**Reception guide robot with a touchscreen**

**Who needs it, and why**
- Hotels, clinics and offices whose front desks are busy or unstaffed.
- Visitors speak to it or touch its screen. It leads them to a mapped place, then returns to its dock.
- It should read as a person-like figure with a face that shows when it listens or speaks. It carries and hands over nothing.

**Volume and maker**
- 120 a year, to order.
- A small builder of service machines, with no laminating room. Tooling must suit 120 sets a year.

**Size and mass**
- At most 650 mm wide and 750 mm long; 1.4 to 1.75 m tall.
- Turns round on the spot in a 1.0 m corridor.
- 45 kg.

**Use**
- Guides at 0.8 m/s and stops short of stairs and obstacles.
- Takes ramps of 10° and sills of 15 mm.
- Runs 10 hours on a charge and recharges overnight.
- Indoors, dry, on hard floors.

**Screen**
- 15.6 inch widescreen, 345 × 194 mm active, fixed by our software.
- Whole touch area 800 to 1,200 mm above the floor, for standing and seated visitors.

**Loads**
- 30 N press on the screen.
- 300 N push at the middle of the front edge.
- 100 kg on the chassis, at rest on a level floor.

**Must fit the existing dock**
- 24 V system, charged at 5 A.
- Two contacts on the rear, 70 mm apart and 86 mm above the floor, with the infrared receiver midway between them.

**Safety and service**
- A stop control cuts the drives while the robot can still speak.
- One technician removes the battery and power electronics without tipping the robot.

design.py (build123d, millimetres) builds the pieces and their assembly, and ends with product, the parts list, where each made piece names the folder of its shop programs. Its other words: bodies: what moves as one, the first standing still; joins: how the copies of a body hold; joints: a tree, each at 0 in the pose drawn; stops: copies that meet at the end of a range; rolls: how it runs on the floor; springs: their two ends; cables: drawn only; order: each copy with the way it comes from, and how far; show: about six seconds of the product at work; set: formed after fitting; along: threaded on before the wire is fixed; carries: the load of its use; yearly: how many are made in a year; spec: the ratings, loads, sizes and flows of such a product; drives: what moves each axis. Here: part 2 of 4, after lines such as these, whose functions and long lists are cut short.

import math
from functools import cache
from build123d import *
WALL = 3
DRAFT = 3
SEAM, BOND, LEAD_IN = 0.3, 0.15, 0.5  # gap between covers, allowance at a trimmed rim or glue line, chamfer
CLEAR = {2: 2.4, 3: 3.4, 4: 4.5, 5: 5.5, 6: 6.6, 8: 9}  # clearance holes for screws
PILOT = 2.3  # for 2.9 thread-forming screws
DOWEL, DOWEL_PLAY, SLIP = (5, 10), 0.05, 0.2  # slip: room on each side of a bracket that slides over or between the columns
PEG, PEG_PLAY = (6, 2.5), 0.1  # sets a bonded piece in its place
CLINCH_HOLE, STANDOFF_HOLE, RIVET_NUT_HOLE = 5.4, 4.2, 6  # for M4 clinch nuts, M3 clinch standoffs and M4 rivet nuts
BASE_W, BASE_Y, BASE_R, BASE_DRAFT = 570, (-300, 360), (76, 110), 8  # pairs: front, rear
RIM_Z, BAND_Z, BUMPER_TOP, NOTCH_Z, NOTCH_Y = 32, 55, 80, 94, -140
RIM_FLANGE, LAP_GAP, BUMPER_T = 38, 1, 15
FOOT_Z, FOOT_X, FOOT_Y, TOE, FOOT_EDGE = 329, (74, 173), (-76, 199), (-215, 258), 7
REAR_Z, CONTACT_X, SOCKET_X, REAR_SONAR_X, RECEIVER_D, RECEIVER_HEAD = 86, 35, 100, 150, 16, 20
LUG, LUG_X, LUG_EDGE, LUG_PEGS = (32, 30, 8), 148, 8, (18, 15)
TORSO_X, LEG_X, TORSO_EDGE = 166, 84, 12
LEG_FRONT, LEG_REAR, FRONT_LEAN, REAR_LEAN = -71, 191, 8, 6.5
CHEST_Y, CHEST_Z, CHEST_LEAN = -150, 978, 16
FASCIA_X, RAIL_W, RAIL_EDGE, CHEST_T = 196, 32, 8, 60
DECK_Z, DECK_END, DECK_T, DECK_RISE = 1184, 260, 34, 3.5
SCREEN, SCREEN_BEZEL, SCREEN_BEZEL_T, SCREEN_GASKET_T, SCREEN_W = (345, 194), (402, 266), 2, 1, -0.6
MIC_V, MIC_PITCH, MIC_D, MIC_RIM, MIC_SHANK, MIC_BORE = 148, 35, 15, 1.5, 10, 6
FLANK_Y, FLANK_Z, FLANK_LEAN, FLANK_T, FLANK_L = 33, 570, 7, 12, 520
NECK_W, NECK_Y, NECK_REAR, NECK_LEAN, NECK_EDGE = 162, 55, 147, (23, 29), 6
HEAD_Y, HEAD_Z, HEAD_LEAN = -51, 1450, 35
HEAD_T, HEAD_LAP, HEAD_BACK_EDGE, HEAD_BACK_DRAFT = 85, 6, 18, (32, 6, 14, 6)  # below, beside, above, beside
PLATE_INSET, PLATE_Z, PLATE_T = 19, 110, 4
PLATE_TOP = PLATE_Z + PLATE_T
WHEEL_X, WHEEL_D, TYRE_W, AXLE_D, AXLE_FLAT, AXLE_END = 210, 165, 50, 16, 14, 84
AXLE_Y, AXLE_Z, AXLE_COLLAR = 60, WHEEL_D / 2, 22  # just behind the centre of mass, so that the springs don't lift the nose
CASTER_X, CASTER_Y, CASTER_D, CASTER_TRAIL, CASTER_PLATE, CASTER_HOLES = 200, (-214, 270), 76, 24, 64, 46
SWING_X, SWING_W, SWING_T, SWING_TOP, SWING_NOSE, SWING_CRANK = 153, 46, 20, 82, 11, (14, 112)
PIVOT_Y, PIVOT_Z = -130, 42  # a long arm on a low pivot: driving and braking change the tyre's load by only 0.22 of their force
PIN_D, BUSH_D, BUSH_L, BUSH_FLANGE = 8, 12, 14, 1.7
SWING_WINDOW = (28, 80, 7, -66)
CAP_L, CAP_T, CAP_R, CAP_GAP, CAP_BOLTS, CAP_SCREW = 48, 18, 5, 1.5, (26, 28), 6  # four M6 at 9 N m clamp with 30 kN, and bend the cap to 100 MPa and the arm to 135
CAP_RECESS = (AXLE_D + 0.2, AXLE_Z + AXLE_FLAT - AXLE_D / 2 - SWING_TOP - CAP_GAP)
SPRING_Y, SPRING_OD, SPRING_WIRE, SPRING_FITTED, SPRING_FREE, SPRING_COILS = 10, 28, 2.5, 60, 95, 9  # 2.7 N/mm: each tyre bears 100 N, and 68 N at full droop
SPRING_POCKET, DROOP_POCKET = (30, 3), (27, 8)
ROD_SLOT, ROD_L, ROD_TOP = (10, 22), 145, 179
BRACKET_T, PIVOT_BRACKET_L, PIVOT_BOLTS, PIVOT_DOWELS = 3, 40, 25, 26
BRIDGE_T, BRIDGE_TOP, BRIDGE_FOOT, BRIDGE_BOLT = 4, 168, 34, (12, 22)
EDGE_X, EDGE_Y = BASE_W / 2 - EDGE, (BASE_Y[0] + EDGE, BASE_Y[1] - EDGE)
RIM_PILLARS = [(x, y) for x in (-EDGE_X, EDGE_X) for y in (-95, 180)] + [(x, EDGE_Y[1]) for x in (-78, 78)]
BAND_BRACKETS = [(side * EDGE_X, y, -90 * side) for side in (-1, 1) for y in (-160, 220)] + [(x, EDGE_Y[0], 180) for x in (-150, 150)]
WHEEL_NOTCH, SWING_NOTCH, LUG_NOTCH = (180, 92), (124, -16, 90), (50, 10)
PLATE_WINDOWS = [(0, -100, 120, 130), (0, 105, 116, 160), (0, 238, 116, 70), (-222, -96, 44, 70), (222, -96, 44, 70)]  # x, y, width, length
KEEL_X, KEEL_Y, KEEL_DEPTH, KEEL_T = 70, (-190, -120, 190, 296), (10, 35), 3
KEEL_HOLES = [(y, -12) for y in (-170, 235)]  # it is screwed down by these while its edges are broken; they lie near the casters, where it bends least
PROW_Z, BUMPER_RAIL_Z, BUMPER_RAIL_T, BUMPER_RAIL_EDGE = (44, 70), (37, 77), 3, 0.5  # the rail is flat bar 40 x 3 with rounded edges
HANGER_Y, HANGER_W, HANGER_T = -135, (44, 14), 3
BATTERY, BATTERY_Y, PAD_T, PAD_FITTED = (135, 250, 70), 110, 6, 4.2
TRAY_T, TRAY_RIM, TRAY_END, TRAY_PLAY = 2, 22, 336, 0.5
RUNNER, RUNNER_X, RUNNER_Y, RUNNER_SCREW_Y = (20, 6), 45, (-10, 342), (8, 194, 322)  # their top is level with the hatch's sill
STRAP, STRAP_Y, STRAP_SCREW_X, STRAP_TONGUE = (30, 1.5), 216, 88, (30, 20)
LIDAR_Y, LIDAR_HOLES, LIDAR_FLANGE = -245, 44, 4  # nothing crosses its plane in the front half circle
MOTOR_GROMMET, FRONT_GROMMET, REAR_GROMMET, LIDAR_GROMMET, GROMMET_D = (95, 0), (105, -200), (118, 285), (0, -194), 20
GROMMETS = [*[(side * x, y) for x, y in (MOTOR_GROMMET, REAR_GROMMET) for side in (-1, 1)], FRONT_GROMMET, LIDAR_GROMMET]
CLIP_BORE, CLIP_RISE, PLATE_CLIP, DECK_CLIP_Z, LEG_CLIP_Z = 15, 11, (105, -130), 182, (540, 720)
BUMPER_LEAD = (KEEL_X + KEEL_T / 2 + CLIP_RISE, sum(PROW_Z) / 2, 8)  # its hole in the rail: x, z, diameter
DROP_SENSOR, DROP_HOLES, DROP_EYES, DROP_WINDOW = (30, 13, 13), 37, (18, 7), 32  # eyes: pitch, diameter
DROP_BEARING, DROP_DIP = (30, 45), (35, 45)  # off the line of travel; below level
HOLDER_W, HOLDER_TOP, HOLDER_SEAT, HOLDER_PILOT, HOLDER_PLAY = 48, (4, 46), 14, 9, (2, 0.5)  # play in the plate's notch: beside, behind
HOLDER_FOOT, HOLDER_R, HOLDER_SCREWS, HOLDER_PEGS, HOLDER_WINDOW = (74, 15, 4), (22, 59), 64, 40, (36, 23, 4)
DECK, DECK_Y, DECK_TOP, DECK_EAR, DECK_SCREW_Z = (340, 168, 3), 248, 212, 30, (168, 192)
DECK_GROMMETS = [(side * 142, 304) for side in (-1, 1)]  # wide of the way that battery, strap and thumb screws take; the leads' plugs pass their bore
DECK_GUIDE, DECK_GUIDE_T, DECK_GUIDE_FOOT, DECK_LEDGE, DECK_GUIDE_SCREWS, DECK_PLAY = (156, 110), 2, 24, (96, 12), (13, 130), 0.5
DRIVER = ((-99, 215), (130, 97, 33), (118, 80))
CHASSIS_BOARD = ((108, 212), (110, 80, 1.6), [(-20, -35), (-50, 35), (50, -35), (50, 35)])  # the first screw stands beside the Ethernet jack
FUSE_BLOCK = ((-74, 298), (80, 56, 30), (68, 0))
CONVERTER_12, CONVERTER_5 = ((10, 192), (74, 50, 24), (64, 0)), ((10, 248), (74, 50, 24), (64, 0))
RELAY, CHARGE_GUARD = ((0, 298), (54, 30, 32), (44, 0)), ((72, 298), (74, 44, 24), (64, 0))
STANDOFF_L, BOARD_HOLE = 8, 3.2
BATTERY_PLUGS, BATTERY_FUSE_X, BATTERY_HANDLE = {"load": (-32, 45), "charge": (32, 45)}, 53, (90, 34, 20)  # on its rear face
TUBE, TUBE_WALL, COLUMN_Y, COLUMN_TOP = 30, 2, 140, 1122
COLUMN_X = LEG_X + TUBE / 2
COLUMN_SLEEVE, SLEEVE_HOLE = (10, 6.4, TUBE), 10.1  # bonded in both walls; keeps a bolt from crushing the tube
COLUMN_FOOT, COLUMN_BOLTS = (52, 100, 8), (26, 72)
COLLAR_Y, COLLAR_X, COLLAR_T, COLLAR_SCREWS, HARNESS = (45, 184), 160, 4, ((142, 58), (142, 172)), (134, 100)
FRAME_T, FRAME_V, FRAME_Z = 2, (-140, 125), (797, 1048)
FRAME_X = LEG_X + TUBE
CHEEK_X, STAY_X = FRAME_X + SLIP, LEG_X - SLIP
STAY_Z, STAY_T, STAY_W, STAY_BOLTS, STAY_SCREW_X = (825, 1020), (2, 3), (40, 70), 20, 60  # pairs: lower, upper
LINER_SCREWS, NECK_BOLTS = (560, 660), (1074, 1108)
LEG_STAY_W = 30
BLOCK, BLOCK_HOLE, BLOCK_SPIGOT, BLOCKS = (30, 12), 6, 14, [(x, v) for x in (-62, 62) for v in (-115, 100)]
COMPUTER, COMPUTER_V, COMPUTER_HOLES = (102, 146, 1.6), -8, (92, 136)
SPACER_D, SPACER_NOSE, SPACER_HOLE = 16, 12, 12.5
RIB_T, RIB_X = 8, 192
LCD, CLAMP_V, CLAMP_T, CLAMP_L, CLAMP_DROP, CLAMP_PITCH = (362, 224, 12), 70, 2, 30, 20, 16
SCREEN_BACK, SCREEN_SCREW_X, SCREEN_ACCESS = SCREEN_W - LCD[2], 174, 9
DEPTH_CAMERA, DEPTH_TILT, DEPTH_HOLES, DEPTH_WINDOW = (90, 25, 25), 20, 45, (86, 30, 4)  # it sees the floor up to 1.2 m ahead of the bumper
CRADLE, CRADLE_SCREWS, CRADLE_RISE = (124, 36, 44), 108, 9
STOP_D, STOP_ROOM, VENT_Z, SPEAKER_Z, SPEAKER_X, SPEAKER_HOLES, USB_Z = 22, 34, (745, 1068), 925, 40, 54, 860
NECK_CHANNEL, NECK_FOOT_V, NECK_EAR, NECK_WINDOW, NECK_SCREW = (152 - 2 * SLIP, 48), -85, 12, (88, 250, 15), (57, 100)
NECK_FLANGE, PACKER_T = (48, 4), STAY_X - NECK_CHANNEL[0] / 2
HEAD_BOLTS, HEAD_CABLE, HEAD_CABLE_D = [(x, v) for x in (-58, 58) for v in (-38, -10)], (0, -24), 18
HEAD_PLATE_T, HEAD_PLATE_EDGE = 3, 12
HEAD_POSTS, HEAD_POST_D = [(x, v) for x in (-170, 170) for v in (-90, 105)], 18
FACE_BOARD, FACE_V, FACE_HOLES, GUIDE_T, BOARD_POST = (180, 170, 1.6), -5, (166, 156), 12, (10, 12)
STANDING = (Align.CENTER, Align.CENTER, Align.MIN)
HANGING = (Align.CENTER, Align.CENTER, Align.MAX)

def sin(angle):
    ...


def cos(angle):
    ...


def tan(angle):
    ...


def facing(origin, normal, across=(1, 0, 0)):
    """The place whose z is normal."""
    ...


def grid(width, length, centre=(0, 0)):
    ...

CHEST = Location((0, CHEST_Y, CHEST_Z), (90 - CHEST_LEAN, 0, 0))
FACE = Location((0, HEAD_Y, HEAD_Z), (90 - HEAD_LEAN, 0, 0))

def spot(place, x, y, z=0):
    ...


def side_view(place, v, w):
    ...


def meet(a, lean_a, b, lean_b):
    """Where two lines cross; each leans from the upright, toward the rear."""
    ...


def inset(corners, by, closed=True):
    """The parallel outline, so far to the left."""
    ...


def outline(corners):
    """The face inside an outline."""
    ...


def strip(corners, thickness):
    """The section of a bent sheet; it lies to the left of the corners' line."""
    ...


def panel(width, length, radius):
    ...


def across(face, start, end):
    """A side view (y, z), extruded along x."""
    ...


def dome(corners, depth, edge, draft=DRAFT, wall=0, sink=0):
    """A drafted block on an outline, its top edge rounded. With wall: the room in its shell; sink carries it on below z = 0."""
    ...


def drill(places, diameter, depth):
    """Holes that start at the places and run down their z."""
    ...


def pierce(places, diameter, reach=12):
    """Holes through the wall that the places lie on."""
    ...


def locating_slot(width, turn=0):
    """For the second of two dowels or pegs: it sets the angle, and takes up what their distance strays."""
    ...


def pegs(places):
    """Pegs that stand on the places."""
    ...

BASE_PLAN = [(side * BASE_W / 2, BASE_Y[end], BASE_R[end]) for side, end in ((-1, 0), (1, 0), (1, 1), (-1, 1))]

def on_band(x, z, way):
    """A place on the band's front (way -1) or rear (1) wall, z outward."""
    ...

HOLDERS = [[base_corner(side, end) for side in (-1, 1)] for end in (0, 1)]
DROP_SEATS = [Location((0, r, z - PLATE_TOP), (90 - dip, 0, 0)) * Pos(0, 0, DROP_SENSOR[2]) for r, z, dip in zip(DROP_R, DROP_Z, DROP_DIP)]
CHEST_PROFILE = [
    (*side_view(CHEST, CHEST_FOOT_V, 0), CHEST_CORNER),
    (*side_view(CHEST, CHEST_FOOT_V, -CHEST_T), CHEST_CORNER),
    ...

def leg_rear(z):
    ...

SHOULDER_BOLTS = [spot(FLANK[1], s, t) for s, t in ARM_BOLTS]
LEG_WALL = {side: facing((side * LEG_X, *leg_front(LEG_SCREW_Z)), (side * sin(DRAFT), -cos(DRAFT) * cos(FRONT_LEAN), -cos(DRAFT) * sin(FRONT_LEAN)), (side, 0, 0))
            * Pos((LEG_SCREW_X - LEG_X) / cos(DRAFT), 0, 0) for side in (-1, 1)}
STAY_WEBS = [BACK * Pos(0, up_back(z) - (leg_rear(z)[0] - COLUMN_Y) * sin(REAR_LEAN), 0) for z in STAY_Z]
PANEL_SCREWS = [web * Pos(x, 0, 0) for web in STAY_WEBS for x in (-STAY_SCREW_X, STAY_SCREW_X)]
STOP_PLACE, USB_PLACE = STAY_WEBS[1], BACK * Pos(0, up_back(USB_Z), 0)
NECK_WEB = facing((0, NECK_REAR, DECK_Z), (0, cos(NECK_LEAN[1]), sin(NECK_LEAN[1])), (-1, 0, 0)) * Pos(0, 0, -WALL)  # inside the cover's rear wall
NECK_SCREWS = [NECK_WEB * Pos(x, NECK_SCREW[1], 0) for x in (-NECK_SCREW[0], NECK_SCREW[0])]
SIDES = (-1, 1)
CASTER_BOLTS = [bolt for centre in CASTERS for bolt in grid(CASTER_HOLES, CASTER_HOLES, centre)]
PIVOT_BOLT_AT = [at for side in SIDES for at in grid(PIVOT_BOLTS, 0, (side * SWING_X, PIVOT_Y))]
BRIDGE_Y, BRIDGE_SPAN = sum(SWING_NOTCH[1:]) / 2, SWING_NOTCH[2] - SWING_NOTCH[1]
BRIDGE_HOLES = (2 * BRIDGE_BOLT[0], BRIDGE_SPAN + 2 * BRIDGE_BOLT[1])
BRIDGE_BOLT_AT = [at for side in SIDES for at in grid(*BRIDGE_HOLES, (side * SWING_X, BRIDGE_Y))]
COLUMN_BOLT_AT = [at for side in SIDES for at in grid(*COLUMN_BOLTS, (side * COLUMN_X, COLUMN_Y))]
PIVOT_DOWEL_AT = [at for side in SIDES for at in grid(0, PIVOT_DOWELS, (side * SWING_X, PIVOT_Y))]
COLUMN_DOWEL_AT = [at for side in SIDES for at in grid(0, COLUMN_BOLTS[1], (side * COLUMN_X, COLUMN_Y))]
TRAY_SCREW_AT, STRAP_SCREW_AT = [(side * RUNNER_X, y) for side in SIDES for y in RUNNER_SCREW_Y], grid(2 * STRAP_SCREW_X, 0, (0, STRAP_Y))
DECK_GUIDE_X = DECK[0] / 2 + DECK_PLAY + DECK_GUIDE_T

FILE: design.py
GUIDE_SCREW_AT = grid(2 * (DECK_GUIDE_X - DECK_GUIDE_SCREWS[0]), DECK_GUIDE_SCREWS[1], (0, DECK_Y))
HOLDER_SCREW_AT, HOLDER_PEG_AT = ([tuple(spot(holder, *at))[:2] for pair, r in zip(HOLDERS, HOLDER_R) for holder in pair for at in grid(pitch, 0, (0, r))] for pitch in (HOLDER_SCREWS, HOLDER_PEGS))
BUMPER_RAIL_INSET, BUMPER_RAIL_END = BUMPER_T + BUMPER_RAIL_T, HANGER_Y + 2 * HANGER_T
LIDAR_SCREW_AT = grid(LIDAR_HOLES, LIDAR_HOLES, (0, LIDAR_Y))
UNIT_SCREW_AT = [at for centre, _, holes in (DRIVER, FUSE_BLOCK, CONVERTER_12, CONVERTER_5, RELAY, CHARGE_GUARD) for at in grid(*holes, centre)]
BOARD_SCREW_AT = [(CHASSIS_BOARD[0][0] + x, CHASSIS_BOARD[0][1] + y) for x, y in CHASSIS_BOARD[2]]
FORK_INSIDE = SWING_W + 4
SPRING_FOOT = SWING_TOP - SPRING_POCKET[1]
SPRING_HEAD = SPRING_FOOT + SPRING_FITTED
SEAT = (31, 3, SPRING_OD - 2 * SPRING_WIRE - 0.5, 5)  # flange and spigot: diameter, height
BUMP_BUFFER, BUMP_STUD, BUMP_Y = (20, 40), (6, 18), 52  # hangs under the bridge and meets the axle cap between its screws, so that the motor's lead stays under the plate
DROOP_BUFFER, DROOP_TOP = (20, 6), 53.1
BATTERY_Z = PLATE_TOP + TRAY_T + RUNNER[1]
STRAP_Z = BATTERY_Z + BATTERY[2] + PAD_FITTED


def holes(points, diameter):
    """Round holes in the sketch that is being drawn."""
    with Locations(*[point[:2] for point in points]):
        Circle(diameter / 2, mode=Mode.SUBTRACT)


def make_base_plate():
    x, front, rear = SWING_NOTCH
    side, fore, aft = WHEEL_NOTCH[0], AXLE_Y - WHEEL_NOTCH[1], AXLE_Y + WHEEL_NOTCH[1]
    notch = [(BASE_W, fore), (BASE_W, aft), (side, aft, 8), (side, rear, 4), (x, rear, 8), (x, front, 8), (side, front, 4), (side, fore, 8)]
    with BuildPart() as plate:
        with BuildSketch():
            add(outline(inset(BASE_PLAN, PLATE_INSET)))
            with Locations((0, spot(on_band(0, PLATE_TOP, 1), 0, 0, -WALL - 1).Y)):  # backs the band where the dock pushes
                RectangleRounded(2 * SOCKET_X, 20, 4, align=(Align.CENTER, Align.MAX))
            add([outline(notch), outline([(-x, *rest) for x, *rest in reversed(notch)])], mode=Mode.SUBTRACT)
            with Locations(*grid(2 * LUG_X, 0, (0, BASE_Y[1] - PLATE_INSET))):
                RectangleRounded(*LUG_NOTCH, 3, mode=Mode.SUBTRACT)
            for x, y, width, length in PLATE_WINDOWS:  # through the first a hand reaches the front sonars, and a spanner the preload nuts
                with Locations((x, y)):
                    RectangleRounded(width, length, 15, mode=Mode.SUBTRACT)
            with Locations(*[Pos(0, 0, -PLATE_TOP) * holder * Pos(0, HOLDER_R[0] + HOLDER_FOOT[1] / 2 - HOLDER_PLAY[1]) for holder in HOLDERS[0]]):  # the front drop sensors hang here
                RectangleRounded(HOLDER_W + 2 * HOLDER_PLAY[0], BASE_R[0], HOLDER_PLAY[0], align=(Align.CENTER, Align.MIN), mode=Mode.SUBTRACT)
            holes(GROMMETS, GROMMET_D)
            holes(COLUMN_BOLT_AT, CLEAR[8])
            holes(PIVOT_BOLT_AT + BRIDGE_BOLT_AT, CLEAR[6])
            holes(CASTER_BOLTS, 6)  # for clinch studs
            holes(PIVOT_DOWEL_AT + COLUMN_DOWEL_AT, DOWEL[0])
            holes(BAND_BRACKETS, CLEAR[4])
            holes(RIM_PILLARS + TRAY_SCREW_AT + STRAP_SCREW_AT + LIDAR_SCREW_AT + GUIDE_SCREW_AT, 4)
            holes(HOLDER_SCREW_AT, 3)
            holes(HOLDER_PEG_AT, PEG[0] + SEAM)
        extrude(amount=PLATE_T)
    return plate.part


def drop_holder(end):
    """Stands on the plate and aims a drop sensor; the origin is the middle of the base's corner."""
    seat, r, top = DROP_SEATS[end], HOLDER_R[end], HOLDER_TOP[end]
    heel, toe = r - HOLDER_FOOT[1] / 2, r + HOLDER_FOOT[1] / 2
    low, high = (side_view(seat, k * HOLDER_SEAT / 2, 0) for k in SIDES)
    in_notch = [(toe, low[1])] if low[1] < 0 else []
    profile = [(heel, 0), (toe, 0), *in_notch, low, high, meet(high, DROP_DIP[end] - 90, (0, top), 90), (heel, top)]
    with BuildPart() as holder:
        with BuildSketch():
            with Locations((0, r)):
                RectangleRounded(*HOLDER_FOOT[:2], 4)
            holes(grid(HOLDER_SCREWS, 0, (0, r)), CLEAR[3])
        extrude(amount=HOLDER_FOOT[2])
        add(across(outline(profile), -HOLDER_W / 2, HOLDER_W / 2))
        pegs([Location((*at, 0), (180, 0, 0)) for at in grid(HOLDER_PEGS, 0, (0, r))])
        drill([seat * Location((*at, 0), (180, 0, 0)) for at in grid(DROP_HOLES, 0)], PILOT, HOLDER_PILOT)
    return holder.part


def make_front_drop_holder():
    return drop_holder(0)


def make_rear_drop_holder():
    with BuildPart() as holder:
        add(drop_holder(1))
        with BuildSketch(Plane.XZ):
            with Locations((0, HOLDER_FOOT[2])):
                RectangleRounded(*HOLDER_WINDOW, align=(Align.CENTER, Align.MIN))
        extrude(amount=-BASE_R[1], mode=Mode.SUBTRACT)
    return holder.part


def make_keel():
    """Welded under the plate, so that the columns don't sway; its prow passes under the lidar's plane and backs the bumper. Drawn from the side."""
    (front, fore, aft, rear), (end, middle) = KEEL_Y, KEEL_DEPTH
    tip, (low, high) = BASE_Y[0] + BUMPER_RAIL_INSET, [z - PLATE_Z for z in PROW_Z]
    with BuildPart() as keel:
        with BuildSketch():
            add(outline([(front, 0), (front, high, 8), (tip, high), (tip, low), (front, low, 20), (fore, -middle, 20), (aft, -middle, 20), (rear, -end, 4), (rear, 0)]))
            holes(KEEL_HOLES, CLEAR[5])
        extrude(amount=KEEL_T)
    return keel.part


def make_bumper_rail():
    """Carries the safety edge; welded to both prows and both hangers."""
    right, left = inset(BASE_PLAN, BUMPER_T)[:2]
    with BuildPart() as rail:
        with BuildSketch(Plane.XY.offset(BUMPER_RAIL_Z[0])):
            add(strip([(right[0], BUMPER_RAIL_END), right, left, (left[0], BUMPER_RAIL_END)], BUMPER_RAIL_T))
        extrude(amount=BUMPER_RAIL_Z[1] - BUMPER_RAIL_Z[0])
        fillet(rail.faces().filter_by(Plane.XY).edges(), BUMPER_RAIL_EDGE)
        pierce([facing((BUMPER_LEAD[0], left[1], BUMPER_LEAD[1]), (0, 1, 0))], BUMPER_LEAD[2])
    return rail.part


def make_rail_hanger():
    """Drawn from the front; the origin lies under the plate, in line with the rail's inner face."""
    (top, foot), (low, high) = HANGER_W, [z - PLATE_Z for z in PROW_Z]
    with BuildPart() as hanger:
        with BuildSketch():
            add(outline([(-top, 0), (-foot, low, 4), (0, low), (0, high + 14), (-6, 0)]))
        extrude(amount=HANGER_T / 2, both=True)
    return hanger.part


def swing_profile():
    """From the side: it rises from the low pivot to the axle."""
    top, end, (knee, hip) = SWING_TOP - PIVOT_Z, AXLE_Y - PIVOT_Y + CAP_L / 2, SWING_CRANK
    r = SWING_NOSE
    return outline([(-r, -r, r - 1), (knee, -r, 20), (hip, top - SWING_T, 20), (end, top - SWING_T, 3), (end, top, 3), (hip - 6, top, 20), (knee - 6, r, 20), (-r, r, r - 1)])


def make_swing_arm():
    """The origin lies on the pivot."""
    axle, spring, top = AXLE_Y - PIVOT_Y, SPRING_Y - PIVOT_Y, SWING_TOP - PIVOT_Z
    with BuildPart() as arm:
        add(across(swing_profile(), -SWING_W / 2, SWING_W / 2))
        with BuildSketch():
            with Locations((0, SWING_WINDOW[3] - PIVOT_Y)):
                RectangleRounded(*SWING_WINDOW[:3])
            with Locations((0, spring)):
                SlotOverall(ROD_SLOT[1], ROD_SLOT[0], rotation=90)
        extrude(amount=top, both=True, mode=Mode.SUBTRACT)
        drill([(*at, top) for at in grid(*CAP_BOLTS, (0, axle))], CAP_SCREW, SWING_T)
        drill([(0, spring, top)], *SPRING_POCKET)
        drill([facing((0, spring, top - SWING_T), (0, 0, -1))], *DROOP_POCKET)
        pierce([facing((0, axle, AXLE_Z - PIVOT_Z), (1, 0, 0))], AXLE_D, SWING_W)  # seat of the 16 mm motor axle
        pierce([facing((0, 0, 0), (1, 0, 0))], BUSH_D, SWING_W)
        chamfer([e for e in arm.edges().filter_by(GeomType.CIRCLE) if abs(e.radius - BUSH_D / 2) < 0.01 and abs(e.arc_center.Y) < 0.01], LEAD_IN)
    return arm.part


def make_axle_cap():
    """Presses on the axle's flat, and so takes the motor's torque."""
    with BuildPart() as cap:
        with BuildSketch():
            RectangleRounded(SWING_W, CAP_L, CAP_R)
            holes(grid(*CAP_BOLTS), CLEAR[CAP_SCREW])
        extrude(amount=CAP_T)
        Box(SWING_W, *CAP_RECESS, align=STANDING, mode=Mode.SUBTRACT)
    return cap.part


PIVOT_EDGE = 12


def make_pivot_bracket():
    """Bent from flat bar; the origin lies on the pivot."""
    x, top = FORK_INSIDE / 2 + BRACKET_T, PLATE_Z - PIVOT_Z
    with BuildPart() as bracket:
        with BuildSketch(Plane.XZ):
            add(strip([(x, -PIVOT_EDGE), (x, top, 2 * BRACKET_T), (-x, top, 2 * BRACKET_T), (-x, -PIVOT_EDGE)], BRACKET_T))
        extrude(amount=PIVOT_BRACKET_L / 2, both=True)
        pierce([facing((0, 0, 0), (1, 0, 0))], PIN_D, 2 * x)
        pierce([(*at, top) for at in grid(PIVOT_BOLTS, 0)], CLEAR[6])
        pierce([(0, -PIVOT_DOWELS / 2, top)], DOWEL[0] + DOWEL_PLAY)
        with BuildSketch(Plane.XY.offset(top)):
            with Locations((0, PIVOT_DOWELS / 2)):
                add(locating_slot(DOWEL[0] + DOWEL_PLAY, 90))
        extrude(amount=-BRACKET_T, mode=Mode.SUBTRACT)
    return bracket.part


PIN_GRIP, PIN_HEAD, PIN_GROOVE, PIN_TIP, PIN_PLAY = FORK_INSIDE + 2 * BRACKET_T + 0.6, (13, 3), (7, 1), 3, 0.04


def make_pivot_pin():
    with BuildPart() as pin:
        Cylinder(PIN_HEAD[0] / 2, PIN_HEAD[1], align=STANDING)
        Cylinder((PIN_D - PIN_PLAY) / 2, PIN_GRIP + PIN_GROOVE[1] + PIN_TIP, align=HANGING)
        chamfer([pin.edges().sort_by(Axis.Z)[k] for k in (0, -1)], LEAD_IN)
        with BuildSketch(Plane.XY.offset(-PIN_GRIP)):  # for a DIN 6799 clip
            Circle(PIN_D)
            Circle(PIN_GROOVE[0] / 2, mode=Mode.SUBTRACT)
        extrude(amount=-PIN_GROOVE[1], mode=Mode.SUBTRACT)
    return pin.part


BUSH_FLANGE_D, BUSH_PRESS, BUSH_PLAY = 18, 0.09, 0.1  # pressing closes the bore by most of its play


def make_pivot_bush():
    with BuildPart() as bush:
        Cylinder(BUSH_FLANGE_D / 2, BUSH_FLANGE, align=STANDING)
        Cylinder((BUSH_D + BUSH_PRESS) / 2, BUSH_L, align=HANGING)
        chamfer(bush.edges().sort_by(Axis.Z)[0], LEAD_IN)
        Hole((PIN_D + BUSH_PLAY) / 2)
    return bush.part


def make_spring_bridge():
    """Spans the swing arm's notch and carries the rod and the bump buffer; the origin lies on the plate."""
    y, top = BRIDGE_SPAN / 2, BRIDGE_TOP - BRIDGE_T - PLATE_TOP
    half = [(y + BRIDGE_FOOT, 0), (y, 0, 2 * BRIDGE_T), (y, top, BRIDGE_T)]
    with BuildPart() as bridge:
        add(across(strip([*[(-y, *rest) for y, *rest in half], *reversed(half)], BRIDGE_T), -SWING_W / 2, SWING_W / 2))
        pierce([(0, SPRING_Y - BRIDGE_Y, top)], CLEAR[8])
        pierce([(0, BUMP_Y - BRIDGE_Y, top)], CLEAR[BUMP_STUD[0]])
        pierce([(*at, 0) for at in grid(*BRIDGE_HOLES)], CLEAR[6])
    return bridge.part


def make_spring_seat():
    with BuildPart() as seat:
        Cylinder(SEAT[0] / 2, SEAT[1], align=STANDING)
        Cylinder(SEAT[2] / 2, SEAT[3], align=HANGING)
        chamfer(seat.edges().sort_by(Axis.Z)[0], LEAD_IN)
        Hole(CLEAR[8] / 2)
    return seat.part


def tube(outside, bore, length):
    with BuildPart() as piece:
        Cylinder(outside / 2, length, align=STANDING)
        Hole(bore / 2)
    return piece.part


def make_spring():
    return tube(SPRING_OD, SPRING_OD - 2 * SPRING_WIRE, SPRING_FITTED)


def make_battery_tray():
    """A channel that is open toward the hatch; the origin lies on the plate."""
    x, front, bend = BATTERY[0] / 2 + TRAY_PLAY + TRAY_T, BATTERY_Y - BATTERY[1] / 2 - TRAY_T, 2 * TRAY_T
    start = front + bend + 3
    with BuildPart() as tray:
        with BuildSketch(Plane.XZ.offset(-start)):
            add(strip([(-x, TRAY_RIM), (-x, 0, bend), (x, 0, bend), (x, TRAY_RIM)], TRAY_T))
        extrude(amount=start - TRAY_END)
        add(across(strip([(front, TRAY_RIM), (front, 0, bend), (start, 0)], TRAY_T), bend + 3 - x, x - bend - 3))
        pierce([(*at, 0) for at in TRAY_SCREW_AT], CLEAR[4])
    return tray.part


RUNNER_R, RUNNER_SUNK = 6, 1.5  # the ISO 10642 M4 heads lie so far under the face
RUNNER_SINK = 9 + 2 * RUNNER_SUNK


def make_battery_runner():
    with BuildPart() as runner:
        with BuildSketch():
            with Locations((0, sum(RUNNER_Y) / 2)):
                RectangleRounded(RUNNER[0], RUNNER_Y[1] - RUNNER_Y[0], RUNNER_R)
        extrude(amount=RUNNER[1])
        with Locations(*[(0, y, RUNNER[1]) for y in RUNNER_SCREW_Y]):
            CounterSinkHole(CLEAR[4] / 2, RUNNER_SINK / 2, counter_sink_angle=90)
    return runner.part


def make_battery_pad():
    """Stuck under the strap, which squeezes it by 30%."""
    with BuildPart() as pad:
        with BuildSketch():
            RectangleRounded(BATTERY[0] - 10, STRAP[0] - 4, 5)
        extrude(amount=PAD_T)
    return pad.part


def make_battery_strap():
    """Holds the battery down, and with its tongue against the tray's front rim."""
    width, t = STRAP
    x, top, rear = BATTERY[0] / 2 + TRAY_PLAY + TRAY_T + 0.5, STRAP_Z - PLATE_TOP, BATTERY_Y + BATTERY[1] / 2 + SEAM - STRAP_Y
    half = [(STRAP_SCREW_X + 10, 0), (x, 0, 2 + t), (x, top, 2)]
    with BuildPart() as strap:
        with BuildSketch(Plane.XZ):
            add(strip([*[(-x, *rest) for x, *rest in half], *reversed(half)], t))
        extrude(amount=width / 2, both=True)
        add(across(strip([(0, top), (rear, top, 2), (rear, top - STRAP_TONGUE[1])], t), -STRAP_TONGUE[0] / 2, STRAP_TONGUE[0] / 2))
        pierce([(side * STRAP_SCREW_X, 0, 0) for side in SIDES], CLEAR[4])
    return strap.part


DECK_SCREWS = [facing((side * COLUMN_X, COLUMN_Y + TUBE / 2, z), (0, 1, 0)) for side in SIDES for z in DECK_SCREW_Z]


def make_deck():
    """Slides in on two guides until its ears meet the columns, and draws out with all its units still plugged."""
    t, y = DECK[2], COLUMN_Y + TUBE / 2
    ear = strip([(DECK_Y, DECK_TOP), (y, DECK_TOP, 2 * t), (y, DECK_SCREW_Z[0] - 12)], t)
    with BuildPart() as deck:
        with BuildSketch(Plane.XY.offset(DECK_TOP)):
            with Locations((0, DECK_Y)):
                RectangleRounded(*DECK[:2], 5)
            holes(DECK_GROMMETS, HARNESS_D)
        extrude(amount=-t)
        add([across(ear, side * COLUMN_X - DECK_EAR / 2, side * COLUMN_X + DECK_EAR / 2) for side in SIDES])
        pierce(DECK_SCREWS, CLEAR[4])
        pierce([(*at, DECK_TOP) for at in UNIT_SCREW_AT + BOARD_SCREW_AT], 3)
    return deck.part


def make_deck_guide():
    """Stands on the plate, with a ledge under the deck and a post at each end beside it; -x points inward."""
    (length, height), t, bend, ledge = DECK_GUIDE, DECK_GUIDE_T, 2 * DECK_GUIDE_T, DECK_TOP - DECK[2] - PLATE_TOP
    with BuildPart() as guide:
        with BuildSketch(Plane.XZ):
            add(strip([(-DECK_GUIDE_FOOT, 0), (0, 0, bend), (0, height)], t))
        extrude(amount=length / 2, both=True)
        with BuildSketch(Plane.YZ):
            with Locations((0, ledge - bend - t)):
                Rectangle(DECK_LEDGE[0] + 2 * t, height, align=(Align.CENTER, Align.MIN))
            with Locations((0, ledge / 2 - t)):
                RectangleRounded(length - 44, ledge - 44, 10)
        extrude(amount=-t, mode=Mode.SUBTRACT)
        with BuildSketch(Plane.XZ):
            add(strip([(0, ledge - bend - t), (0, ledge, bend), (-DECK_LEDGE[1], ledge)], t))
        extrude(amount=DECK_LEDGE[0] / 2, both=True)
        pierce([(*at, 0) for at in grid(0, DECK_GUIDE_SCREWS[1], (-DECK_GUIDE_SCREWS[0], 0))], CLEAR[4])
    return guide.part


def board(size, screws):
    with BuildPart() as pcb:
        with BuildSketch():
            Rectangle(*size[:2])
            holes(screws, BOARD_HOLE)
        extrude(amount=size[2])
    return pcb.part


def make_chassis_board():
    return board(*CHASSIS_BOARD[1:])


def make_band_bracket():
    """Screwed to the plate first; the band is bonded to it as it is lowered on. The origin is its screw, y points outward."""
    wall = BASE_W / 2 - (PLATE_TOP - BAND_Z) * tan(BASE_DRAFT) - WALL / cos(BASE_DRAFT) - EDGE_X - 0.1
    with BuildPart() as bracket:
        add(across(strip([(-9, 0), (wall, 0, 2 * FRAME_T), (wall - 36 * tan(BASE_DRAFT), 36)], FRAME_T), -20, 20))
        pierce([(0, 0, 0)], CLINCH_HOLE)
    return bracket.part


CONTACT_HEAD, CONTACT_STUD, CONTACT_EDGE, CONTACT_FLOOR, CONTACT_PLAY = (27, 4), (6, 23), 0.7, 3, 0.6  # the head is a hexagon
CONTACT_WASHER, RING_TERMINAL = (12, 6.4, 1.6), (12, 6.4, 0.8, 20)


def make_contact_block():
    with BuildPart() as block:
        add(dome(panel(2 * CONTACT_X + 50, 46, 20), CONTACT_FLOOR + 3, 2, 10))
        with BuildSketch(Plane.XY.offset(CONTACT_FLOOR)):
            with GridLocations(2 * CONTACT_X, 0, 2, 1):
                RegularPolygon((CONTACT_HEAD[0] + CONTACT_PLAY) / 2, 6, major_radius=False)  # keeps a contact from turning
            Circle((RECEIVER_HEAD + CONTACT_PLAY) / 2)
        extrude(amount=3, mode=Mode.SUBTRACT)
        pierce([(0, 0, 0)], RECEIVER_D + SEAM)
        pierce([(x, 0, 0) for x in (-CONTACT_X, CONTACT_X)], CLEAR[6])
    return block.part


def make_charging_contact():
    (flats, height), (d, stud) = CONTACT_HEAD, CONTACT_STUD
    top = flats / 2 / cos(30) - CONTACT_EDGE
    with BuildPart() as contact:
        with BuildSketch():
            RegularPolygon(flats / 2, 6, major_radius=False)
        extrude(amount=height)
        Cone(top + height, top, height, align=STANDING, mode=Mode.INTERSECT)
        Cylinder(d / 2, stud, align=HANGING)
        chamfer(contact.edges().sort_by(Axis.Z)[0], CONTACT_EDGE)
    return contact.part


# ---------------------------------------------------------------- columns and torso frame

COLUMN_Z = PLATE_TOP + COLUMN_FOOT[2]
FRAME_BOLT_Z = [z + k * STAY_BOLTS / 2 for z in STAY_Z for k in (-1, 1)]
LEG_STAY_END = spot(LEG_WALL[1], 0, 0, -WALL)
LEG_STAY_Z = LEG_STAY_END.Z + (COLUMN_Y - LEG_STAY_END.Y) * tan(FRONT_LEAN)
WEB = CHEST * Location((0, 0, -CHEST_T - BLOCK[1] - FRAME_T), (0, 180, 0))  # the rear face of the frame's web
COMPUTER_SCREW_AT = grid(*COMPUTER_HOLES, (0, COMPUTER_V))
COLLAR_Z = FOOT_Z - WALL - COLLAR_T
HARNESS_D = 28


def make_column():
    """z is the height above the floor; +x points outward."""
    with BuildPart() as column:
        with BuildSketch(Plane.XY.offset(COLUMN_Z)):
            RectangleRounded(TUBE, TUBE, 2 * TUBE_WALL)
            RectangleRounded(TUBE - 2 * TUBE_WALL, TUBE - 2 * TUBE_WALL, TUBE_WALL, mode=Mode.SUBTRACT)
        extrude(amount=COLUMN_TOP - COLUMN_Z)
        pierce([facing((0, 0, z), (1, 0, 0)) for z in (*FRAME_BOLT_Z, *NECK_BOLTS)], SLEEVE_HOLE, TUBE)
        pierce([facing((-TUBE / 2, 0, z), (1, 0, 0)) for z in LINER_SCREWS] + [facing((TUBE / 2, 0, LEG_STAY_Z), (1, 0, 0))], RIVET_NUT_HOLE)
        pierce([facing((0, 0, z), (0, 1, 0)) for z in DECK_SCREW_Z], RIVET_NUT_HOLE, TUBE)  # both walls, so that one column suits either side
    return column.part


def make_column_foot():
    with BuildPart() as foot:
        with BuildSketch():
            RectangleRounded(*COLUMN_FOOT[:2], 6)
            holes(grid(*COLUMN_BOLTS), 8)
            holes([(0, -COLUMN_BOLTS[1] / 2)], DOWEL[0] + DOWEL_PLAY)
            with Locations((0, COLUMN_BOLTS[1] / 2)):
                add(locating_slot(DOWEL[0] + DOWEL_PLAY, 90), mode=Mode.SUBTRACT)
            holes([(0, 0)], 12)
        extrude(amount=COLUMN_FOOT[2])
    return foot.part


def make_column_collar():
    """The shelf that the base cover is screwed to."""
    with BuildPart() as collar:
        with BuildSketch():
            add(outline([(LEG_X, COLLAR_Y[0], 6), (COLLAR_X, COLLAR_Y[0], 6), (COLLAR_X, COLLAR_Y[1], 6), (LEG_X, COLLAR_Y[1], 6)]))
            with Locations((LEG_X, COLUMN_Y)):
                RectangleRounded(2 * TUBE + 0.2, TUBE + 0.6, 2 * TUBE_WALL, mode=Mode.SUBTRACT)
            holes([HARNESS], HARNESS_D)
            holes(COLLAR_SCREWS, 4)
        extrude(amount=COLLAR_T)
    return collar.part

@cache
def torso_frame():
    """Too deep a channel for the brake: it is bent in two halves, which are welded down the middle."""
    x, w = CHEEK_X + FRAME_T, -CHEST_T - BLOCK[1]
    rear = COLUMN_Y + TUBE / 2 + 2
    cheek = [side_view(CHEST, FRAME_V[0], w + 1), side_view(CHEST, FRAME_V[0], w - 20), (35, FRAME_Z[0]), (rear, FRAME_Z[0], 8), (rear, FRAME_Z[1], 8), (100, FRAME_Z[1]),
             side_view(CHEST, FRAME_V[1], w - 20), side_view(CHEST, FRAME_V[1], w + 1)]
    windows = [[(-88, 846, 10), (112, 842, 10), (112, 930, 10), (-64, 930, 10)], [(-58, 950, 10), (28, 950, 10), (28, 1034, 10), (-30, 1046, 10)], [(48, 988, 8), (112, 984, 8), (112, 1028, 8), (48, 1032, 8)]]
    with BuildPart() as frame:
        with BuildSketch(Plane(CHEST * Rot(90, 0, 0))):
            add(strip([(x, w - 300), (x, w, 2 * FRAME_T), (-x, w, 2 * FRAME_T), (-x, w - 300)], FRAME_T))
        extrude(amount=300, both=True)
        add(across(outline(cheek), -x, x), mode=Mode.INTERSECT)
        add([across(outline(window), -x, x) for window in windows], mode=Mode.SUBTRACT)
        with BuildSketch(Plane(WEB)):
            with Locations((0, COMPUTER_V)):
                RectangleRounded(70, 170, 10)
                with GridLocations(158, 0, 2, 1):
                    RectangleRounded(46, 170, 10)
        extrude(amount=-FRAME_T, mode=Mode.SUBTRACT)
        pierce([facing((0, COLUMN_Y, z), (1, 0, 0)) for z in FRAME_BOLT_Z], CLEAR[6], 2 * x)
        pierce([facing((0, bolt.Y, bolt.Z), (1, 0, 0)) for bolt in SHOULDER_BOLTS], CLEAR[5], 2 * x)
        pierce([WEB * Pos(*at, 0) for at in BLOCKS], CLEAR[5])
        pierce([WEB * Pos(*at, 0) for at in COMPUTER_SCREW_AT], STANDOFF_HOLE)
    return frame.part


def make_left_torso_frame():
    with BuildPart() as half:
        add(torso_frame())
        split(bisect_by=Plane.YZ, keep=Keep.TOP)
    return half.part


def make_right_torso_frame():
    with BuildPart() as half:
        add(mirror(make_left_torso_frame(), Plane.YZ, mode=Mode.PRIVATE))
    return half.part


def back_stay(k):
    """Ties the columns together and carries the back panel."""
    web, z, t, wide, narrow = STAY_WEBS[k], STAY_Z[k], STAY_T[k], STAY_W[k] / 2, STAY_W[0] / 2
    reach = (leg_rear(z)[0] - COLUMN_Y) * cos(REAR_LEAN) + 14
    half = [(wide, 0), (wide, -15), (narrow, -reach, 5)]
    with BuildPart() as stay:
        with BuildSketch(Plane(web * Rot(90, 0, 0))):
            add(strip([(STAY_X, -reach), (STAY_X, -WALL, 2 * t), (-STAY_X, -WALL, 2 * t), (-STAY_X, -reach)], t))
        extrude(amount=wide, both=True)
        add(across(outline([(*side_view(web, v, w), *r) for v, w, *r in [*half, *[(-v, *rest) for v, *rest in reversed(half)]]]), -LEG_X, LEG_X), mode=Mode.INTERSECT)
        pierce([facing((0, COLUMN_Y, z + i * STAY_BOLTS / 2), (1, 0, 0)) for i in (-1, 1)], CLEAR[6], 2 * LEG_X)
        pierce(PANEL_SCREWS[2 * k:2 * k + 2], CLINCH_HOLE, 20)
    return stay.part


def make_lower_stay():
    return back_stay(0)


def make_upper_stay():
    """It also backs the panel round the stop button."""
    with BuildPart() as stay:
        add(back_stay(1))
        pierce([STOP_PLACE], STOP_ROOM, 20)
    return stay.part


def make_leg_stay():
    """Runs from the column to the screw in the leg's front; the origin is that screw."""
    x, reach = FRAME_X - LEG_STAY_END.X, (COLUMN_Y - LEG_STAY_END.Y) / cos(FRONT_LEAN)
    with BuildPart() as stay:
        with BuildSketch():
            add(strip([(x, reach + 13), (x, x * tan(DRAFT), 2 * FRAME_T), (14, 14 * tan(DRAFT))], FRAME_T))
        extrude(amount=LEG_STAY_W / 2, both=True)
        pierce([facing((x, reach, 0), (1, 0, 0))], CLEAR[4])
        pierce([facing((0, 0, 0), (sin(DRAFT), -cos(DRAFT), 0))], CLINCH_HOLE)
    return stay.part


SPACER_L, SPACER_THREAD = (TORSO_X - WALL - CHEEK_X - FRAME_T, WALL + FLANK_T), (13, 17)


def make_shoulder_spacer():
    """Its nose passes through side shell and flank and bears on the arm's core, so that the screw clamps only metal."""
    with BuildPart() as spacer:
        Cylinder(SPACER_D / 2, SPACER_L[0], align=STANDING)
        Cylinder(SPACER_NOSE / 2, sum(SPACER_L), align=STANDING)
        chamfer([spacer.edges().sort_by(Axis.Z)[k] for k in (0, -1)], LEAD_IN)
        for end in (Pos(0, 0, sum(SPACER_L)), Rot(180, 0, 0)):
            drill([end], 5, SPACER_THREAD[0])
            drill([end], 4.2, SPACER_THREAD[1])
    return spacer.part


def make_neck_bracket():
    """A channel that ties the tops of the columns together and rises through the neck."""
    x, depth = NECK_CHANNEL[0] / 2, NECK_CHANNEL[1]
    lean, low, past_bend = NECK_LEAN[1], NECK_BOLTS[0] - NECK_EAR, -3 * FRAME_T
    front_top, rear_top = (meet(side_view(NECK_WEB, 0, w), -lean, side_view(FACE, 0, -HEAD_T), HEAD_LEAN) for w in (-depth, past_bend))
    knee = meet((COLUMN_Y - NECK_EAR, 0), 0, front_top, -lean)
    cheek = [side_view(NECK_WEB, NECK_FOOT_V, past_bend), side_view(NECK_WEB, NECK_FOOT_V, 1), (rear_top[0] + 10 * cos(lean), rear_top[1] + 10 * sin(lean)), rear_top, front_top,
             (*knee, 10), (COLUMN_Y - NECK_EAR, low, 8), (COLUMN_Y + NECK_EAR, low, 8)]
    with BuildPart() as bracket:
        with BuildSketch(Plane(NECK_WEB * Rot(90, 0, 0))):
            add(strip([(x, -2 * depth), (x, 0, 2 * FRAME_T), (-x, 0, 2 * FRAME_T), (-x, -2 * depth)], FRAME_T))
        extrude(amount=300, both=True)
        add(across(outline(cheek), -x, x), mode=Mode.INTERSECT)
        with BuildSketch(Plane(NECK_WEB)):
            with Locations((0, NECK_SCREW[1] - 15)):
                RectangleRounded(*NECK_WINDOW)
        extrude(amount=-FRAME_T, mode=Mode.SUBTRACT)
        pierce([facing((0, COLUMN_Y, z), (1, 0, 0)) for z in NECK_BOLTS], CLEAR[6], 2 * x)
        pierce(NECK_SCREWS, CLINCH_HOLE)
    return bracket.part


def make_neck_flange():
    """Welded into the top of the channel; the head is screwed to it."""
    with BuildPart() as flange:
        with BuildSketch():
            with Locations(HEAD_CABLE):
                RectangleRounded(NECK_CHANNEL[0] - 2 * FRAME_T, NECK_FLANGE[0], 4)
            holes(HEAD_BOLTS, 4)
            holes([HEAD_CABLE], HEAD_CABLE_D)
        extrude(amount=NECK_FLANGE[1])
    return flange.part


def make_neck_packer():
    pitch = NECK_BOLTS[1] - NECK_BOLTS[0]
    with BuildPart() as packer:
        with BuildSketch():
            RectangleRounded(2 * NECK_EAR, pitch + 2 * NECK_EAR, 8)
            holes(grid(0, pitch), CLEAR[6])
        extrude(amount=PACKER_T)
    return packer.part


# ---------------------------------------------------------------- inside of chest and head

MIC_STRIP, MIC_GASKET_T = (3 * MIC_PITCH + 25, 16), 2
HEAD_POST_L = HEAD_T - 3 * WALL - HEAD_PLATE_T
FACE_SCREW_AT = grid(*FACE_HOLES, (0, FACE_V))
FACE_BOARD_W = -2 * WALL - BOARD_POST[1]
RIB_PILOTS = [side_view(CHEST, v + k * CLAMP_PITCH / 2, SCREEN_BACK - CLAMP_DROP) for v in (-CLAMP_V, CLAMP_V) for k in SIDES]
DEPTH_SEAT = Location((0, 0, -CRADLE_RISE), (-DEPTH_TILT, 0, 0)) * Pos(0, 0, -DEPTH_CAMERA[2])  # the camera's back, from CHEST_FOOT


def make_chest_rib():
    with BuildPart() as rib:
        with BuildSketch():
            add(outline(inset(CHEST_PROFILE, WALL)))
            for v, length in ((-210, 200), (0, 90), (128, 60)):
                with Locations(side_view(CHEST, v, -CHEST_T / 2)):
                    SlotOverall(length, 28, rotation=90 - CHEST_LEAN, mode=Mode.SUBTRACT)
            with Locations((90, DECK_Z - 22)):
                SlotOverall(200, 14, mode=Mode.SUBTRACT)
            holes(RIB_PILOTS, PILOT)
        extrude(amount=RIB_T)
    return rib.part


def make_chest_block():
    """Its spigot sets it in the chest's back."""
    with BuildPart() as block:
        Cylinder(BLOCK[0] / 2, BLOCK[1], align=STANDING)
        Cylinder(BLOCK_SPIGOT / 2, WALL, align=HANGING)
        chamfer(block.edges().sort_by(Axis.Z)[0], LEAD_IN)
        Hole(BLOCK_HOLE / 2)  # for an M5 heat-set insert
    return block.part


def make_depth_cradle():
    """Stands inside the chest's lower rail and aims the depth camera at the floor ahead."""
    width, length, height = CRADLE
    with BuildPart() as cradle:
        with BuildSketch(Plane.XY.offset(-WALL)):
            RectangleRounded(width, length, 3)
        extrude(amount=-height)
        split(bisect_by=Plane(DEPTH_SEAT).offset(-WALL), keep=Keep.TOP)
        with Locations(DEPTH_SEAT):
            Box(DEPTH_CAMERA[0] + 1, 3 * length, 2 * height, align=STANDING, mode=Mode.SUBTRACT)
        pierce([DEPTH_SEAT * Pos(*at, 0) for at in grid(DEPTH_HOLES, 0)], CLEAR[3])
        pierce([DEPTH_SEAT], 15)  # for the plug
        drill([(*at, -WALL) for at in grid(CRADLE_SCREWS, 0)], PILOT, 10)
    return cradle.part


def make_screen_clamp():
    """The screen is screwed to it from behind; the origin lies on the rib's inner face, level with the screen's back."""
    with BuildPart() as clamp:
        with BuildSketch(Plane.XZ):
            add(strip([(0, -CLAMP_DROP - 9), (0, 0, 2 * CLAMP_T), (-26, 0)], CLAMP_T))
        extrude(amount=CLAMP_L / 2, both=True)
        pierce([facing((0, k * CLAMP_PITCH / 2, -CLAMP_DROP), (1, 0, 0)) for k in SIDES], CLEAR[3])
        pierce([(SCREEN_SCREW_X - RIB_X, 0, 0)], CLEAR[4])
    return clamp.part


def make_screen_gasket():
    with BuildPart() as gasket:
        with BuildSketch():
            RectangleRounded(*LCD[:2], 1)
            RectangleRounded(SCREEN[0] + 3, SCREEN[1] + 3, 1, mode=Mode.SUBTRACT)
        extrude(amount=SCREEN_GASKET_T)
    return gasket.part


def make_microphone_gasket():
    with BuildPart() as gasket:
        with BuildSketch():
            RectangleRounded(*MIC_STRIP, 2)
            with GridLocations(MIC_PITCH, 0, 4, 1):
                Circle(MIC_BORE / 2 + 0.5, mode=Mode.SUBTRACT)
        extrude(amount=MIC_GASKET_T)
    return gasket.part


def make_head_plate():
    """Leads the load of the four posts to the neck."""
    (_, low), (x, high) = HEAD_POSTS[0], HEAD_POSTS[-1]
    with BuildPart() as plate:
        with BuildSketch():
            with Locations((0, (low + high) / 2)):
                RectangleRounded(2 * (x + HEAD_PLATE_EDGE), high - low + 2 * HEAD_PLATE_EDGE, HEAD_PLATE_EDGE)
            for side in SIDES:
                add(outline([(side * a, b, 15) for a, b in ((95, -35), (x + 40, low + 20), (x + 40, high - 10), (95, 25))][::side]), mode=Mode.SUBTRACT)
            add(outline([(-45, 30, 15), (45, 30, 15), (x - 10, high + 30), (10 - x, high + 30)]), mode=Mode.SUBTRACT)
            add(outline([(20 - x, low - 30), (x - 20, low - 30), (50, -65, 15), (-50, -65, 15)]), mode=Mode.SUBTRACT)
            holes(HEAD_BOLTS + HEAD_POSTS, CLEAR[4])
            holes([HEAD_CABLE], HEAD_CABLE_D)
        extrude(amount=HEAD_PLATE_T)
    return plate.part


HEAD_POST_HOLE = (5, 11)  # for an M4 heat-set insert


def make_head_post():
    with BuildPart() as post:
        Cylinder(HEAD_POST_D / 2, HEAD_POST_L, align=HANGING)
        chamfer(post.edges().sort_by(Axis.Z)[-1], LEAD_IN)
        drill([(0, 0, 0)], *HEAD_POST_HOLE)
        pegs([Location((0, 0, -HEAD_POST_L), (180, 0, 0))])
    return post.part


BOARD_POST_HOLE = 10


def make_board_post():
    with BuildPart() as post:
        Cylinder(BOARD_POST[0] / 2, BOARD_POST[1], align=STANDING)
        pegs([(0, 0, BOARD_POST[1])])
        drill([Rot(180, 0, 0)], PILOT, BOARD_POST_HOLE)
    return post.part


def make_face_board():
    return board(FACE_BOARD, grid(*FACE_HOLES))



HEADS = {  # diameter, height, key
    "ISO4762": {4: (7, 4, 3), 5: (8.5, 5, 4), 6: (10, 6, 5), 8: (13, 8, 6)},
    "ISO7380": {3: (5.7, 1.65, 2), 4: (7.6, 2.2, 2.5), 5: (9.5, 2.75, 3)},
    "ISO7045": {2: (4, 1.6, 1.4), 3: (5.6, 2.4, 2)},
    "TAPPING": {2.9: (5.5, 2.4, 2)},
}
NUTS = {"ISO4032": {6: (10, 5.2), 8: (13, 6.8)}, "ISO4035": {8: (13, 4)}, "ISO7040": {6: (10, 5.2, 7), 8: (13, 6.8, 9.2)}}


@cache
def make_screw(standard, d, length):
    head, height, key = HEADS[standard][d]
    with BuildPart() as screw:
        Cylinder(head / 2, height, align=STANDING)
        chamfer(screw.edges().sort_by(Axis.Z)[-1], height * (0.1 if standard == "ISO4762" else 0.45))
        with BuildSketch(Plane.XY.offset(height)):
            RegularPolygon(key / 2, 6, major_radius=False)
        extrude(amount=-0.55 * height, mode=Mode.SUBTRACT)
        Cylinder(d / 2, length, align=HANGING)
    return screw.part


def hexagon(flats, height, bore):
    with BuildPart() as piece:
        with BuildSketch():
            RegularPolygon(flats / 2, 6, major_radius=False)
            Circle(bore / 2, mode=Mode.SUBTRACT)
        extrude(amount=height)
    return piece.part


@cache
def make_nut(standard, d):
    flats, height, *collar = NUTS[standard][d]
    with BuildPart() as nut:
        add(hexagon(flats, height, d))
        if collar:
            add(tube(0.94 * flats, d, collar[0]))
    return nut.part


@cache
def make_standoff(d, length):
    """Hexagon pillar with a stud under z = 0 and a tapped hole on top."""
    with BuildPart() as pillar:
        with BuildSketch():
            RegularPolygon(d, 6, major_radius=False)
        extrude(amount=length)
        Cylinder(d / 2, 6, align=HANGING)
        drill([(0, 0, length)], d, min(3 * d, length - 1.5))
    return pillar.part


def make_clip():
    with BuildPart() as clip:
        add(tube(14, PIN_GROOVE[0], 0.9))
        with Locations((7, 0, 0)):
            Box(14, 5.9, 2, mode=Mode.SUBTRACT)
    return clip.part


def make_rod():
    with BuildPart() as rod:
        Cylinder(4, ROD_L, align=HANGING)
    return rod.part


def make_bump_buffer():
    """Hangs from z = 0 by its stud."""
    with BuildPart() as buffer:
        Cylinder(BUMP_BUFFER[0] / 2, BUMP_BUFFER[1], align=HANGING)
        Cylinder(BUMP_STUD[0] / 2, BUMP_STUD[1], align=STANDING)
        chamfer(buffer.edges().sort_by(Axis.Z)[-1], LEAD_IN)
    return buffer.part


def make_dowel():
    with BuildPart() as dowel:
        Cylinder(DOWEL[0] / 2, DOWEL[1], align=STANDING)
        chamfer(dowel.edges().filter_by(GeomType.CIRCLE), LEAD_IN)
    return dowel.part


def make_countersunk_screw():
    return turned((0, -12), (2, -12), (2, -2.5), (4.5, 0), (1.4, 0), (1.4, -1.5), (0, -1.5))


def make_ring_terminal():
    """Its barrel points along y."""
    outside, bore, t, length = RING_TERMINAL
    with BuildPart() as terminal:
        with BuildSketch():
            Circle(outside / 2)
            Rectangle(5, length, align=(Align.CENTER, Align.MIN))
            Circle(bore / 2, mode=Mode.SUBTRACT)
        extrude(amount=t)
        with Locations(facing((0, length, 2.5), (0, 1, 0))):
            Cylinder(2.7, length / 2, align=HANGING)
    return terminal.part


def make_grommet(hole, wall):
    r = hole / 2
    return turned((r - 2.5, -2), (r - 0.5, -2), (r + 0.8, 0), (r, 0), (r, wall), (r + 2, wall), (r + 2, wall + 1.5), (r - 2.5, wall + 1.5))


def make_insert(d, length):
    with BuildPart() as insert:
        Cylinder((d + 1) / 2, length, align=HANGING)
        Hole(d / 2)
    return insert.part


def make_clinch_nut():
    return turned((2, -0.9), (CLINCH_HOLE / 2, -0.9), (CLINCH_HOLE / 2, 0), (3.95, 0), (3.95, 2), (2, 2))


def make_caster_stud():
    with BuildPart() as stud:
        Cylinder(3, 16, align=STANDING)
    return stud.part


RIVET_NUT_THREAD = (-3, -9)


def make_rivet_nut():
    """As set: flush head, and the bulge behind the column's wall."""
    r, (top, end) = RIVET_NUT_HOLE / 2, RIVET_NUT_THREAD
    return turned((2, end), (r, end), (r, top), (r + 1, top), (r + 1, -TUBE_WALL), (r, -TUBE_WALL), (r, 0), (2.4, 0), (2.4, top), (2, top))


def make_thumb_screw():
    return turned((0, -8), (2, -8), (2, 0), (4, 0), (4, 6), (8, 6), (8, 9.5, 1), (0, 9.5))


def make_cable_clip():
    """The cables run along y."""
    with BuildPart() as clip:
        Box(20, 20, 2.5, align=STANDING)
        with BuildSketch(Plane.XZ):
            with Locations((0, CLIP_RISE)):
                Circle(CLIP_BORE / 2 + 1.5)
                Circle(CLIP_BORE / 2, mode=Mode.SUBTRACT)
        extrude(amount=4, both=True)
    return clip.part


def turned(*points):
    """A ring about z through the points (r, z)."""
    with BuildPart() as ring:
        with BuildSketch(Plane.XZ):
            add(outline(points))
        revolve(axis=Axis.Z)
    return ring.part


# 6.5 inch hub motor: z is its axis and points outward, y up
HUB_BEARINGS, HUB_R = (-24, 7), 63


def make_hub_stator():
    shoulder = SWING_X + SWING_W / 2 - WHEEL_X  # bears on the swing arm, and so sets the track
    with BuildPart() as stator:
        add(turned((4, -AXLE_END), (AXLE_D / 2 - 0.5, -AXLE_END), (AXLE_D / 2, 0.5 - AXLE_END), (AXLE_D / 2, shoulder), (AXLE_COLLAR / 2, shoulder), (AXLE_COLLAR / 2, -27),
                   (8.5, -27), (8.5, -12), (11, -12), (11, -4), (30, -4), (30, -14), (52, -14),
                   (52, 10), (30, 10), (30, 0), (11, 0), (11, 7), (8.5, 7), (8.5, 19), (0, 19), (0, -6), (4, -6)))
        with Locations((0, AXLE_FLAT - AXLE_D / 2, -AXLE_END)):
            Box(AXLE_D, AXLE_D, AXLE_END + shoulder, align=(Align.CENTER, Align.MIN, Align.MIN), mode=Mode.SUBTRACT)
        with PolarLocations(46, 27):
            Box(14, 2.5, 30, mode=Mode.SUBTRACT)
    return stator.part


def make_hub_encoder():
    """Board with three Hall sensors and the magnetic encoder."""
    with BuildPart() as encoder:
        with Locations((0, 0, -15.6)):
            add(tube(84, 54, 1.6))
        with PolarLocations(35, 3, angular_range=60):
            with Locations((0, 0, -16.4)):
                Box(5, 4, 1.6)
    return encoder.part


def make_hub_rotor():
    with BuildPart() as rotor:
        add(turned((56, -19), (HUB_R, -19), (HUB_R, 22), (40, 23), (24, 26), (0, 26), (0, 21), (17, 21), (17, 19), (20, 19), (20, 7), (25, 7), (25, 18), (56, 18)))
        with PolarLocations(54.5, 30):
            with Locations((0, 0, -2)):
                Box(3.6, 10, 24)
    return rotor.part


def make_hub_cover():
    with BuildPart() as cover:
        add(turned((9.5, -26), (26, -26), (30, -22), (HUB_R, -22), (HUB_R, -19), (25, -19), (25, -12), (20, -12), (20, -24), (17, -24), (17, -24.5), (9.5, -24.5)))
        with Locations((0, 0, -22)):
            with PolarLocations(59, 6):
                Cylinder(3.5, 2, align=HANGING)
    return cover.part


def make_tyre():
    r, half = WHEEL_D / 2, TYRE_W / 2
    grooves = [point for z in (-10, 0, 10) for point in ((r, z - 1.5), (r - 2, z - 1), (r - 2, z + 1), (r, z + 1.5))]
    return turned((HUB_R, -half), (r, -half, 11), *grooves, (r, half, 11), (HUB_R, half))


# 3 inch twin-wheel caster: the origin is on the floor under the swivel
def make_caster_plate():
    with BuildPart() as plate:
        with BuildSketch(Plane.XY.offset(PLATE_Z)):
            RectangleRounded(CASTER_PLATE, CASTER_PLATE, 6)
            holes(grid(CASTER_HOLES, CASTER_HOLES), CLEAR[6])
        extrude(amount=-4)
        add(turned((0, 88), (9, 88), (9, 91), (5, 91), (5, 98), (24, 98), (24, PLATE_Z - 1), (0, PLATE_Z - 1)))
    return plate.part


def make_caster_fork():
    r = CASTER_D / 2
    with BuildPart() as fork:
        add(turned((0, 83), (22, 83), (24, 87), (24, 97.95), (5.05, 97.95), (5.05, 91.05), (9.1, 91.05), (9.1, 87.9), (0, 87.9)))
        add(across(outline([(-20, 84), (CASTER_TRAIL - 9, r - 12, 9), (CASTER_TRAIL + 14, r - 12, 9), (20, 84)]), -6, 6))
        pierce([facing((0, CASTER_TRAIL, r), (1, 0, 0))], 8.08, 14)
    return fork.part


def make_caster_wheel():
    r = CASTER_D / 2
    half = [(4, -6.1), (12, -6.1), (12, -7), (r, -7, 3), (r, -21, 5), (26, -21), (24, -18), (10, -18), (8, -21), (0, -21)]
    return turned(*reversed(half), *[(x, -z, *rest) for x, z, *rest in half])


@cache
def keyed_socket(width, height, depth):
    with BuildPart() as shell:
        Box(width, height, depth, align=STANDING)
        with BuildSketch(Plane.XY.offset(depth)):
            Rectangle(width - 2, height - 2)
            with Locations((0, height / 2 - 1)):
                Rectangle(1.5, 1.2, mode=Mode.SUBTRACT)
        extrude(amount=-depth / 2, mode=Mode.SUBTRACT)
    return shell.part


def sockets(places, *size):
    """Keyed sockets that stand on the places."""
    shell = keyed_socket(*size)
    with Locations(*places):
        add(shell)


def make_unit(unit, plugs, fins=0):
    """A boxed unit on its flange, with a row of sockets on top."""
    _, (width, length, height), pattern = unit
    with BuildPart() as box:
        with BuildSketch():
            RectangleRounded(width, length, 3)
            holes(grid(*pattern), CLEAR[3])
        extrude(amount=2)
        Box(pattern[0] - 12, length, height - 8, align=STANDING)
        if fins:
            with Locations((0, 0, height - 8)):
                with GridLocations((pattern[0] - 14) / (fins - 1), 0, fins, 1):
                    Box(2, length - 32, 8, align=STANDING)
        sockets([(x, y, height - 8) for x, y in plugs], 13, 10, 8)
    return box.part


def make_battery():
    width, reach, height = BATTERY_HANDLE
    half = [(width / 2, BATTERY[1] / 2 - 1), (width / 2, BATTERY[1] / 2 + reach, 20)]
    with BuildPart() as battery:
        Box(*BATTERY, align=STANDING)
        fillet(battery.edges(), 4)
        sockets([facing((x, BATTERY[1] / 2, z), (0, 1, 0)) for x, z in BATTERY_PLUGS.values()], 16, 11, 8)
        with Locations(*[facing((side * BATTERY_FUSE_X, BATTERY[1] / 2, BATTERY_PLUGS["load"][1]), (0, 1, 0)) for side in SIDES]):  # fuse caps
            Box(12, 22, 6, align=STANDING)
        with BuildSketch(Plane.XY.offset(height / 2)):  # pull handle
            add(strip([*half, *[(-x, *rest) for x, *rest in reversed(half)]], 2))
        extrude(amount=height)
    return battery.part
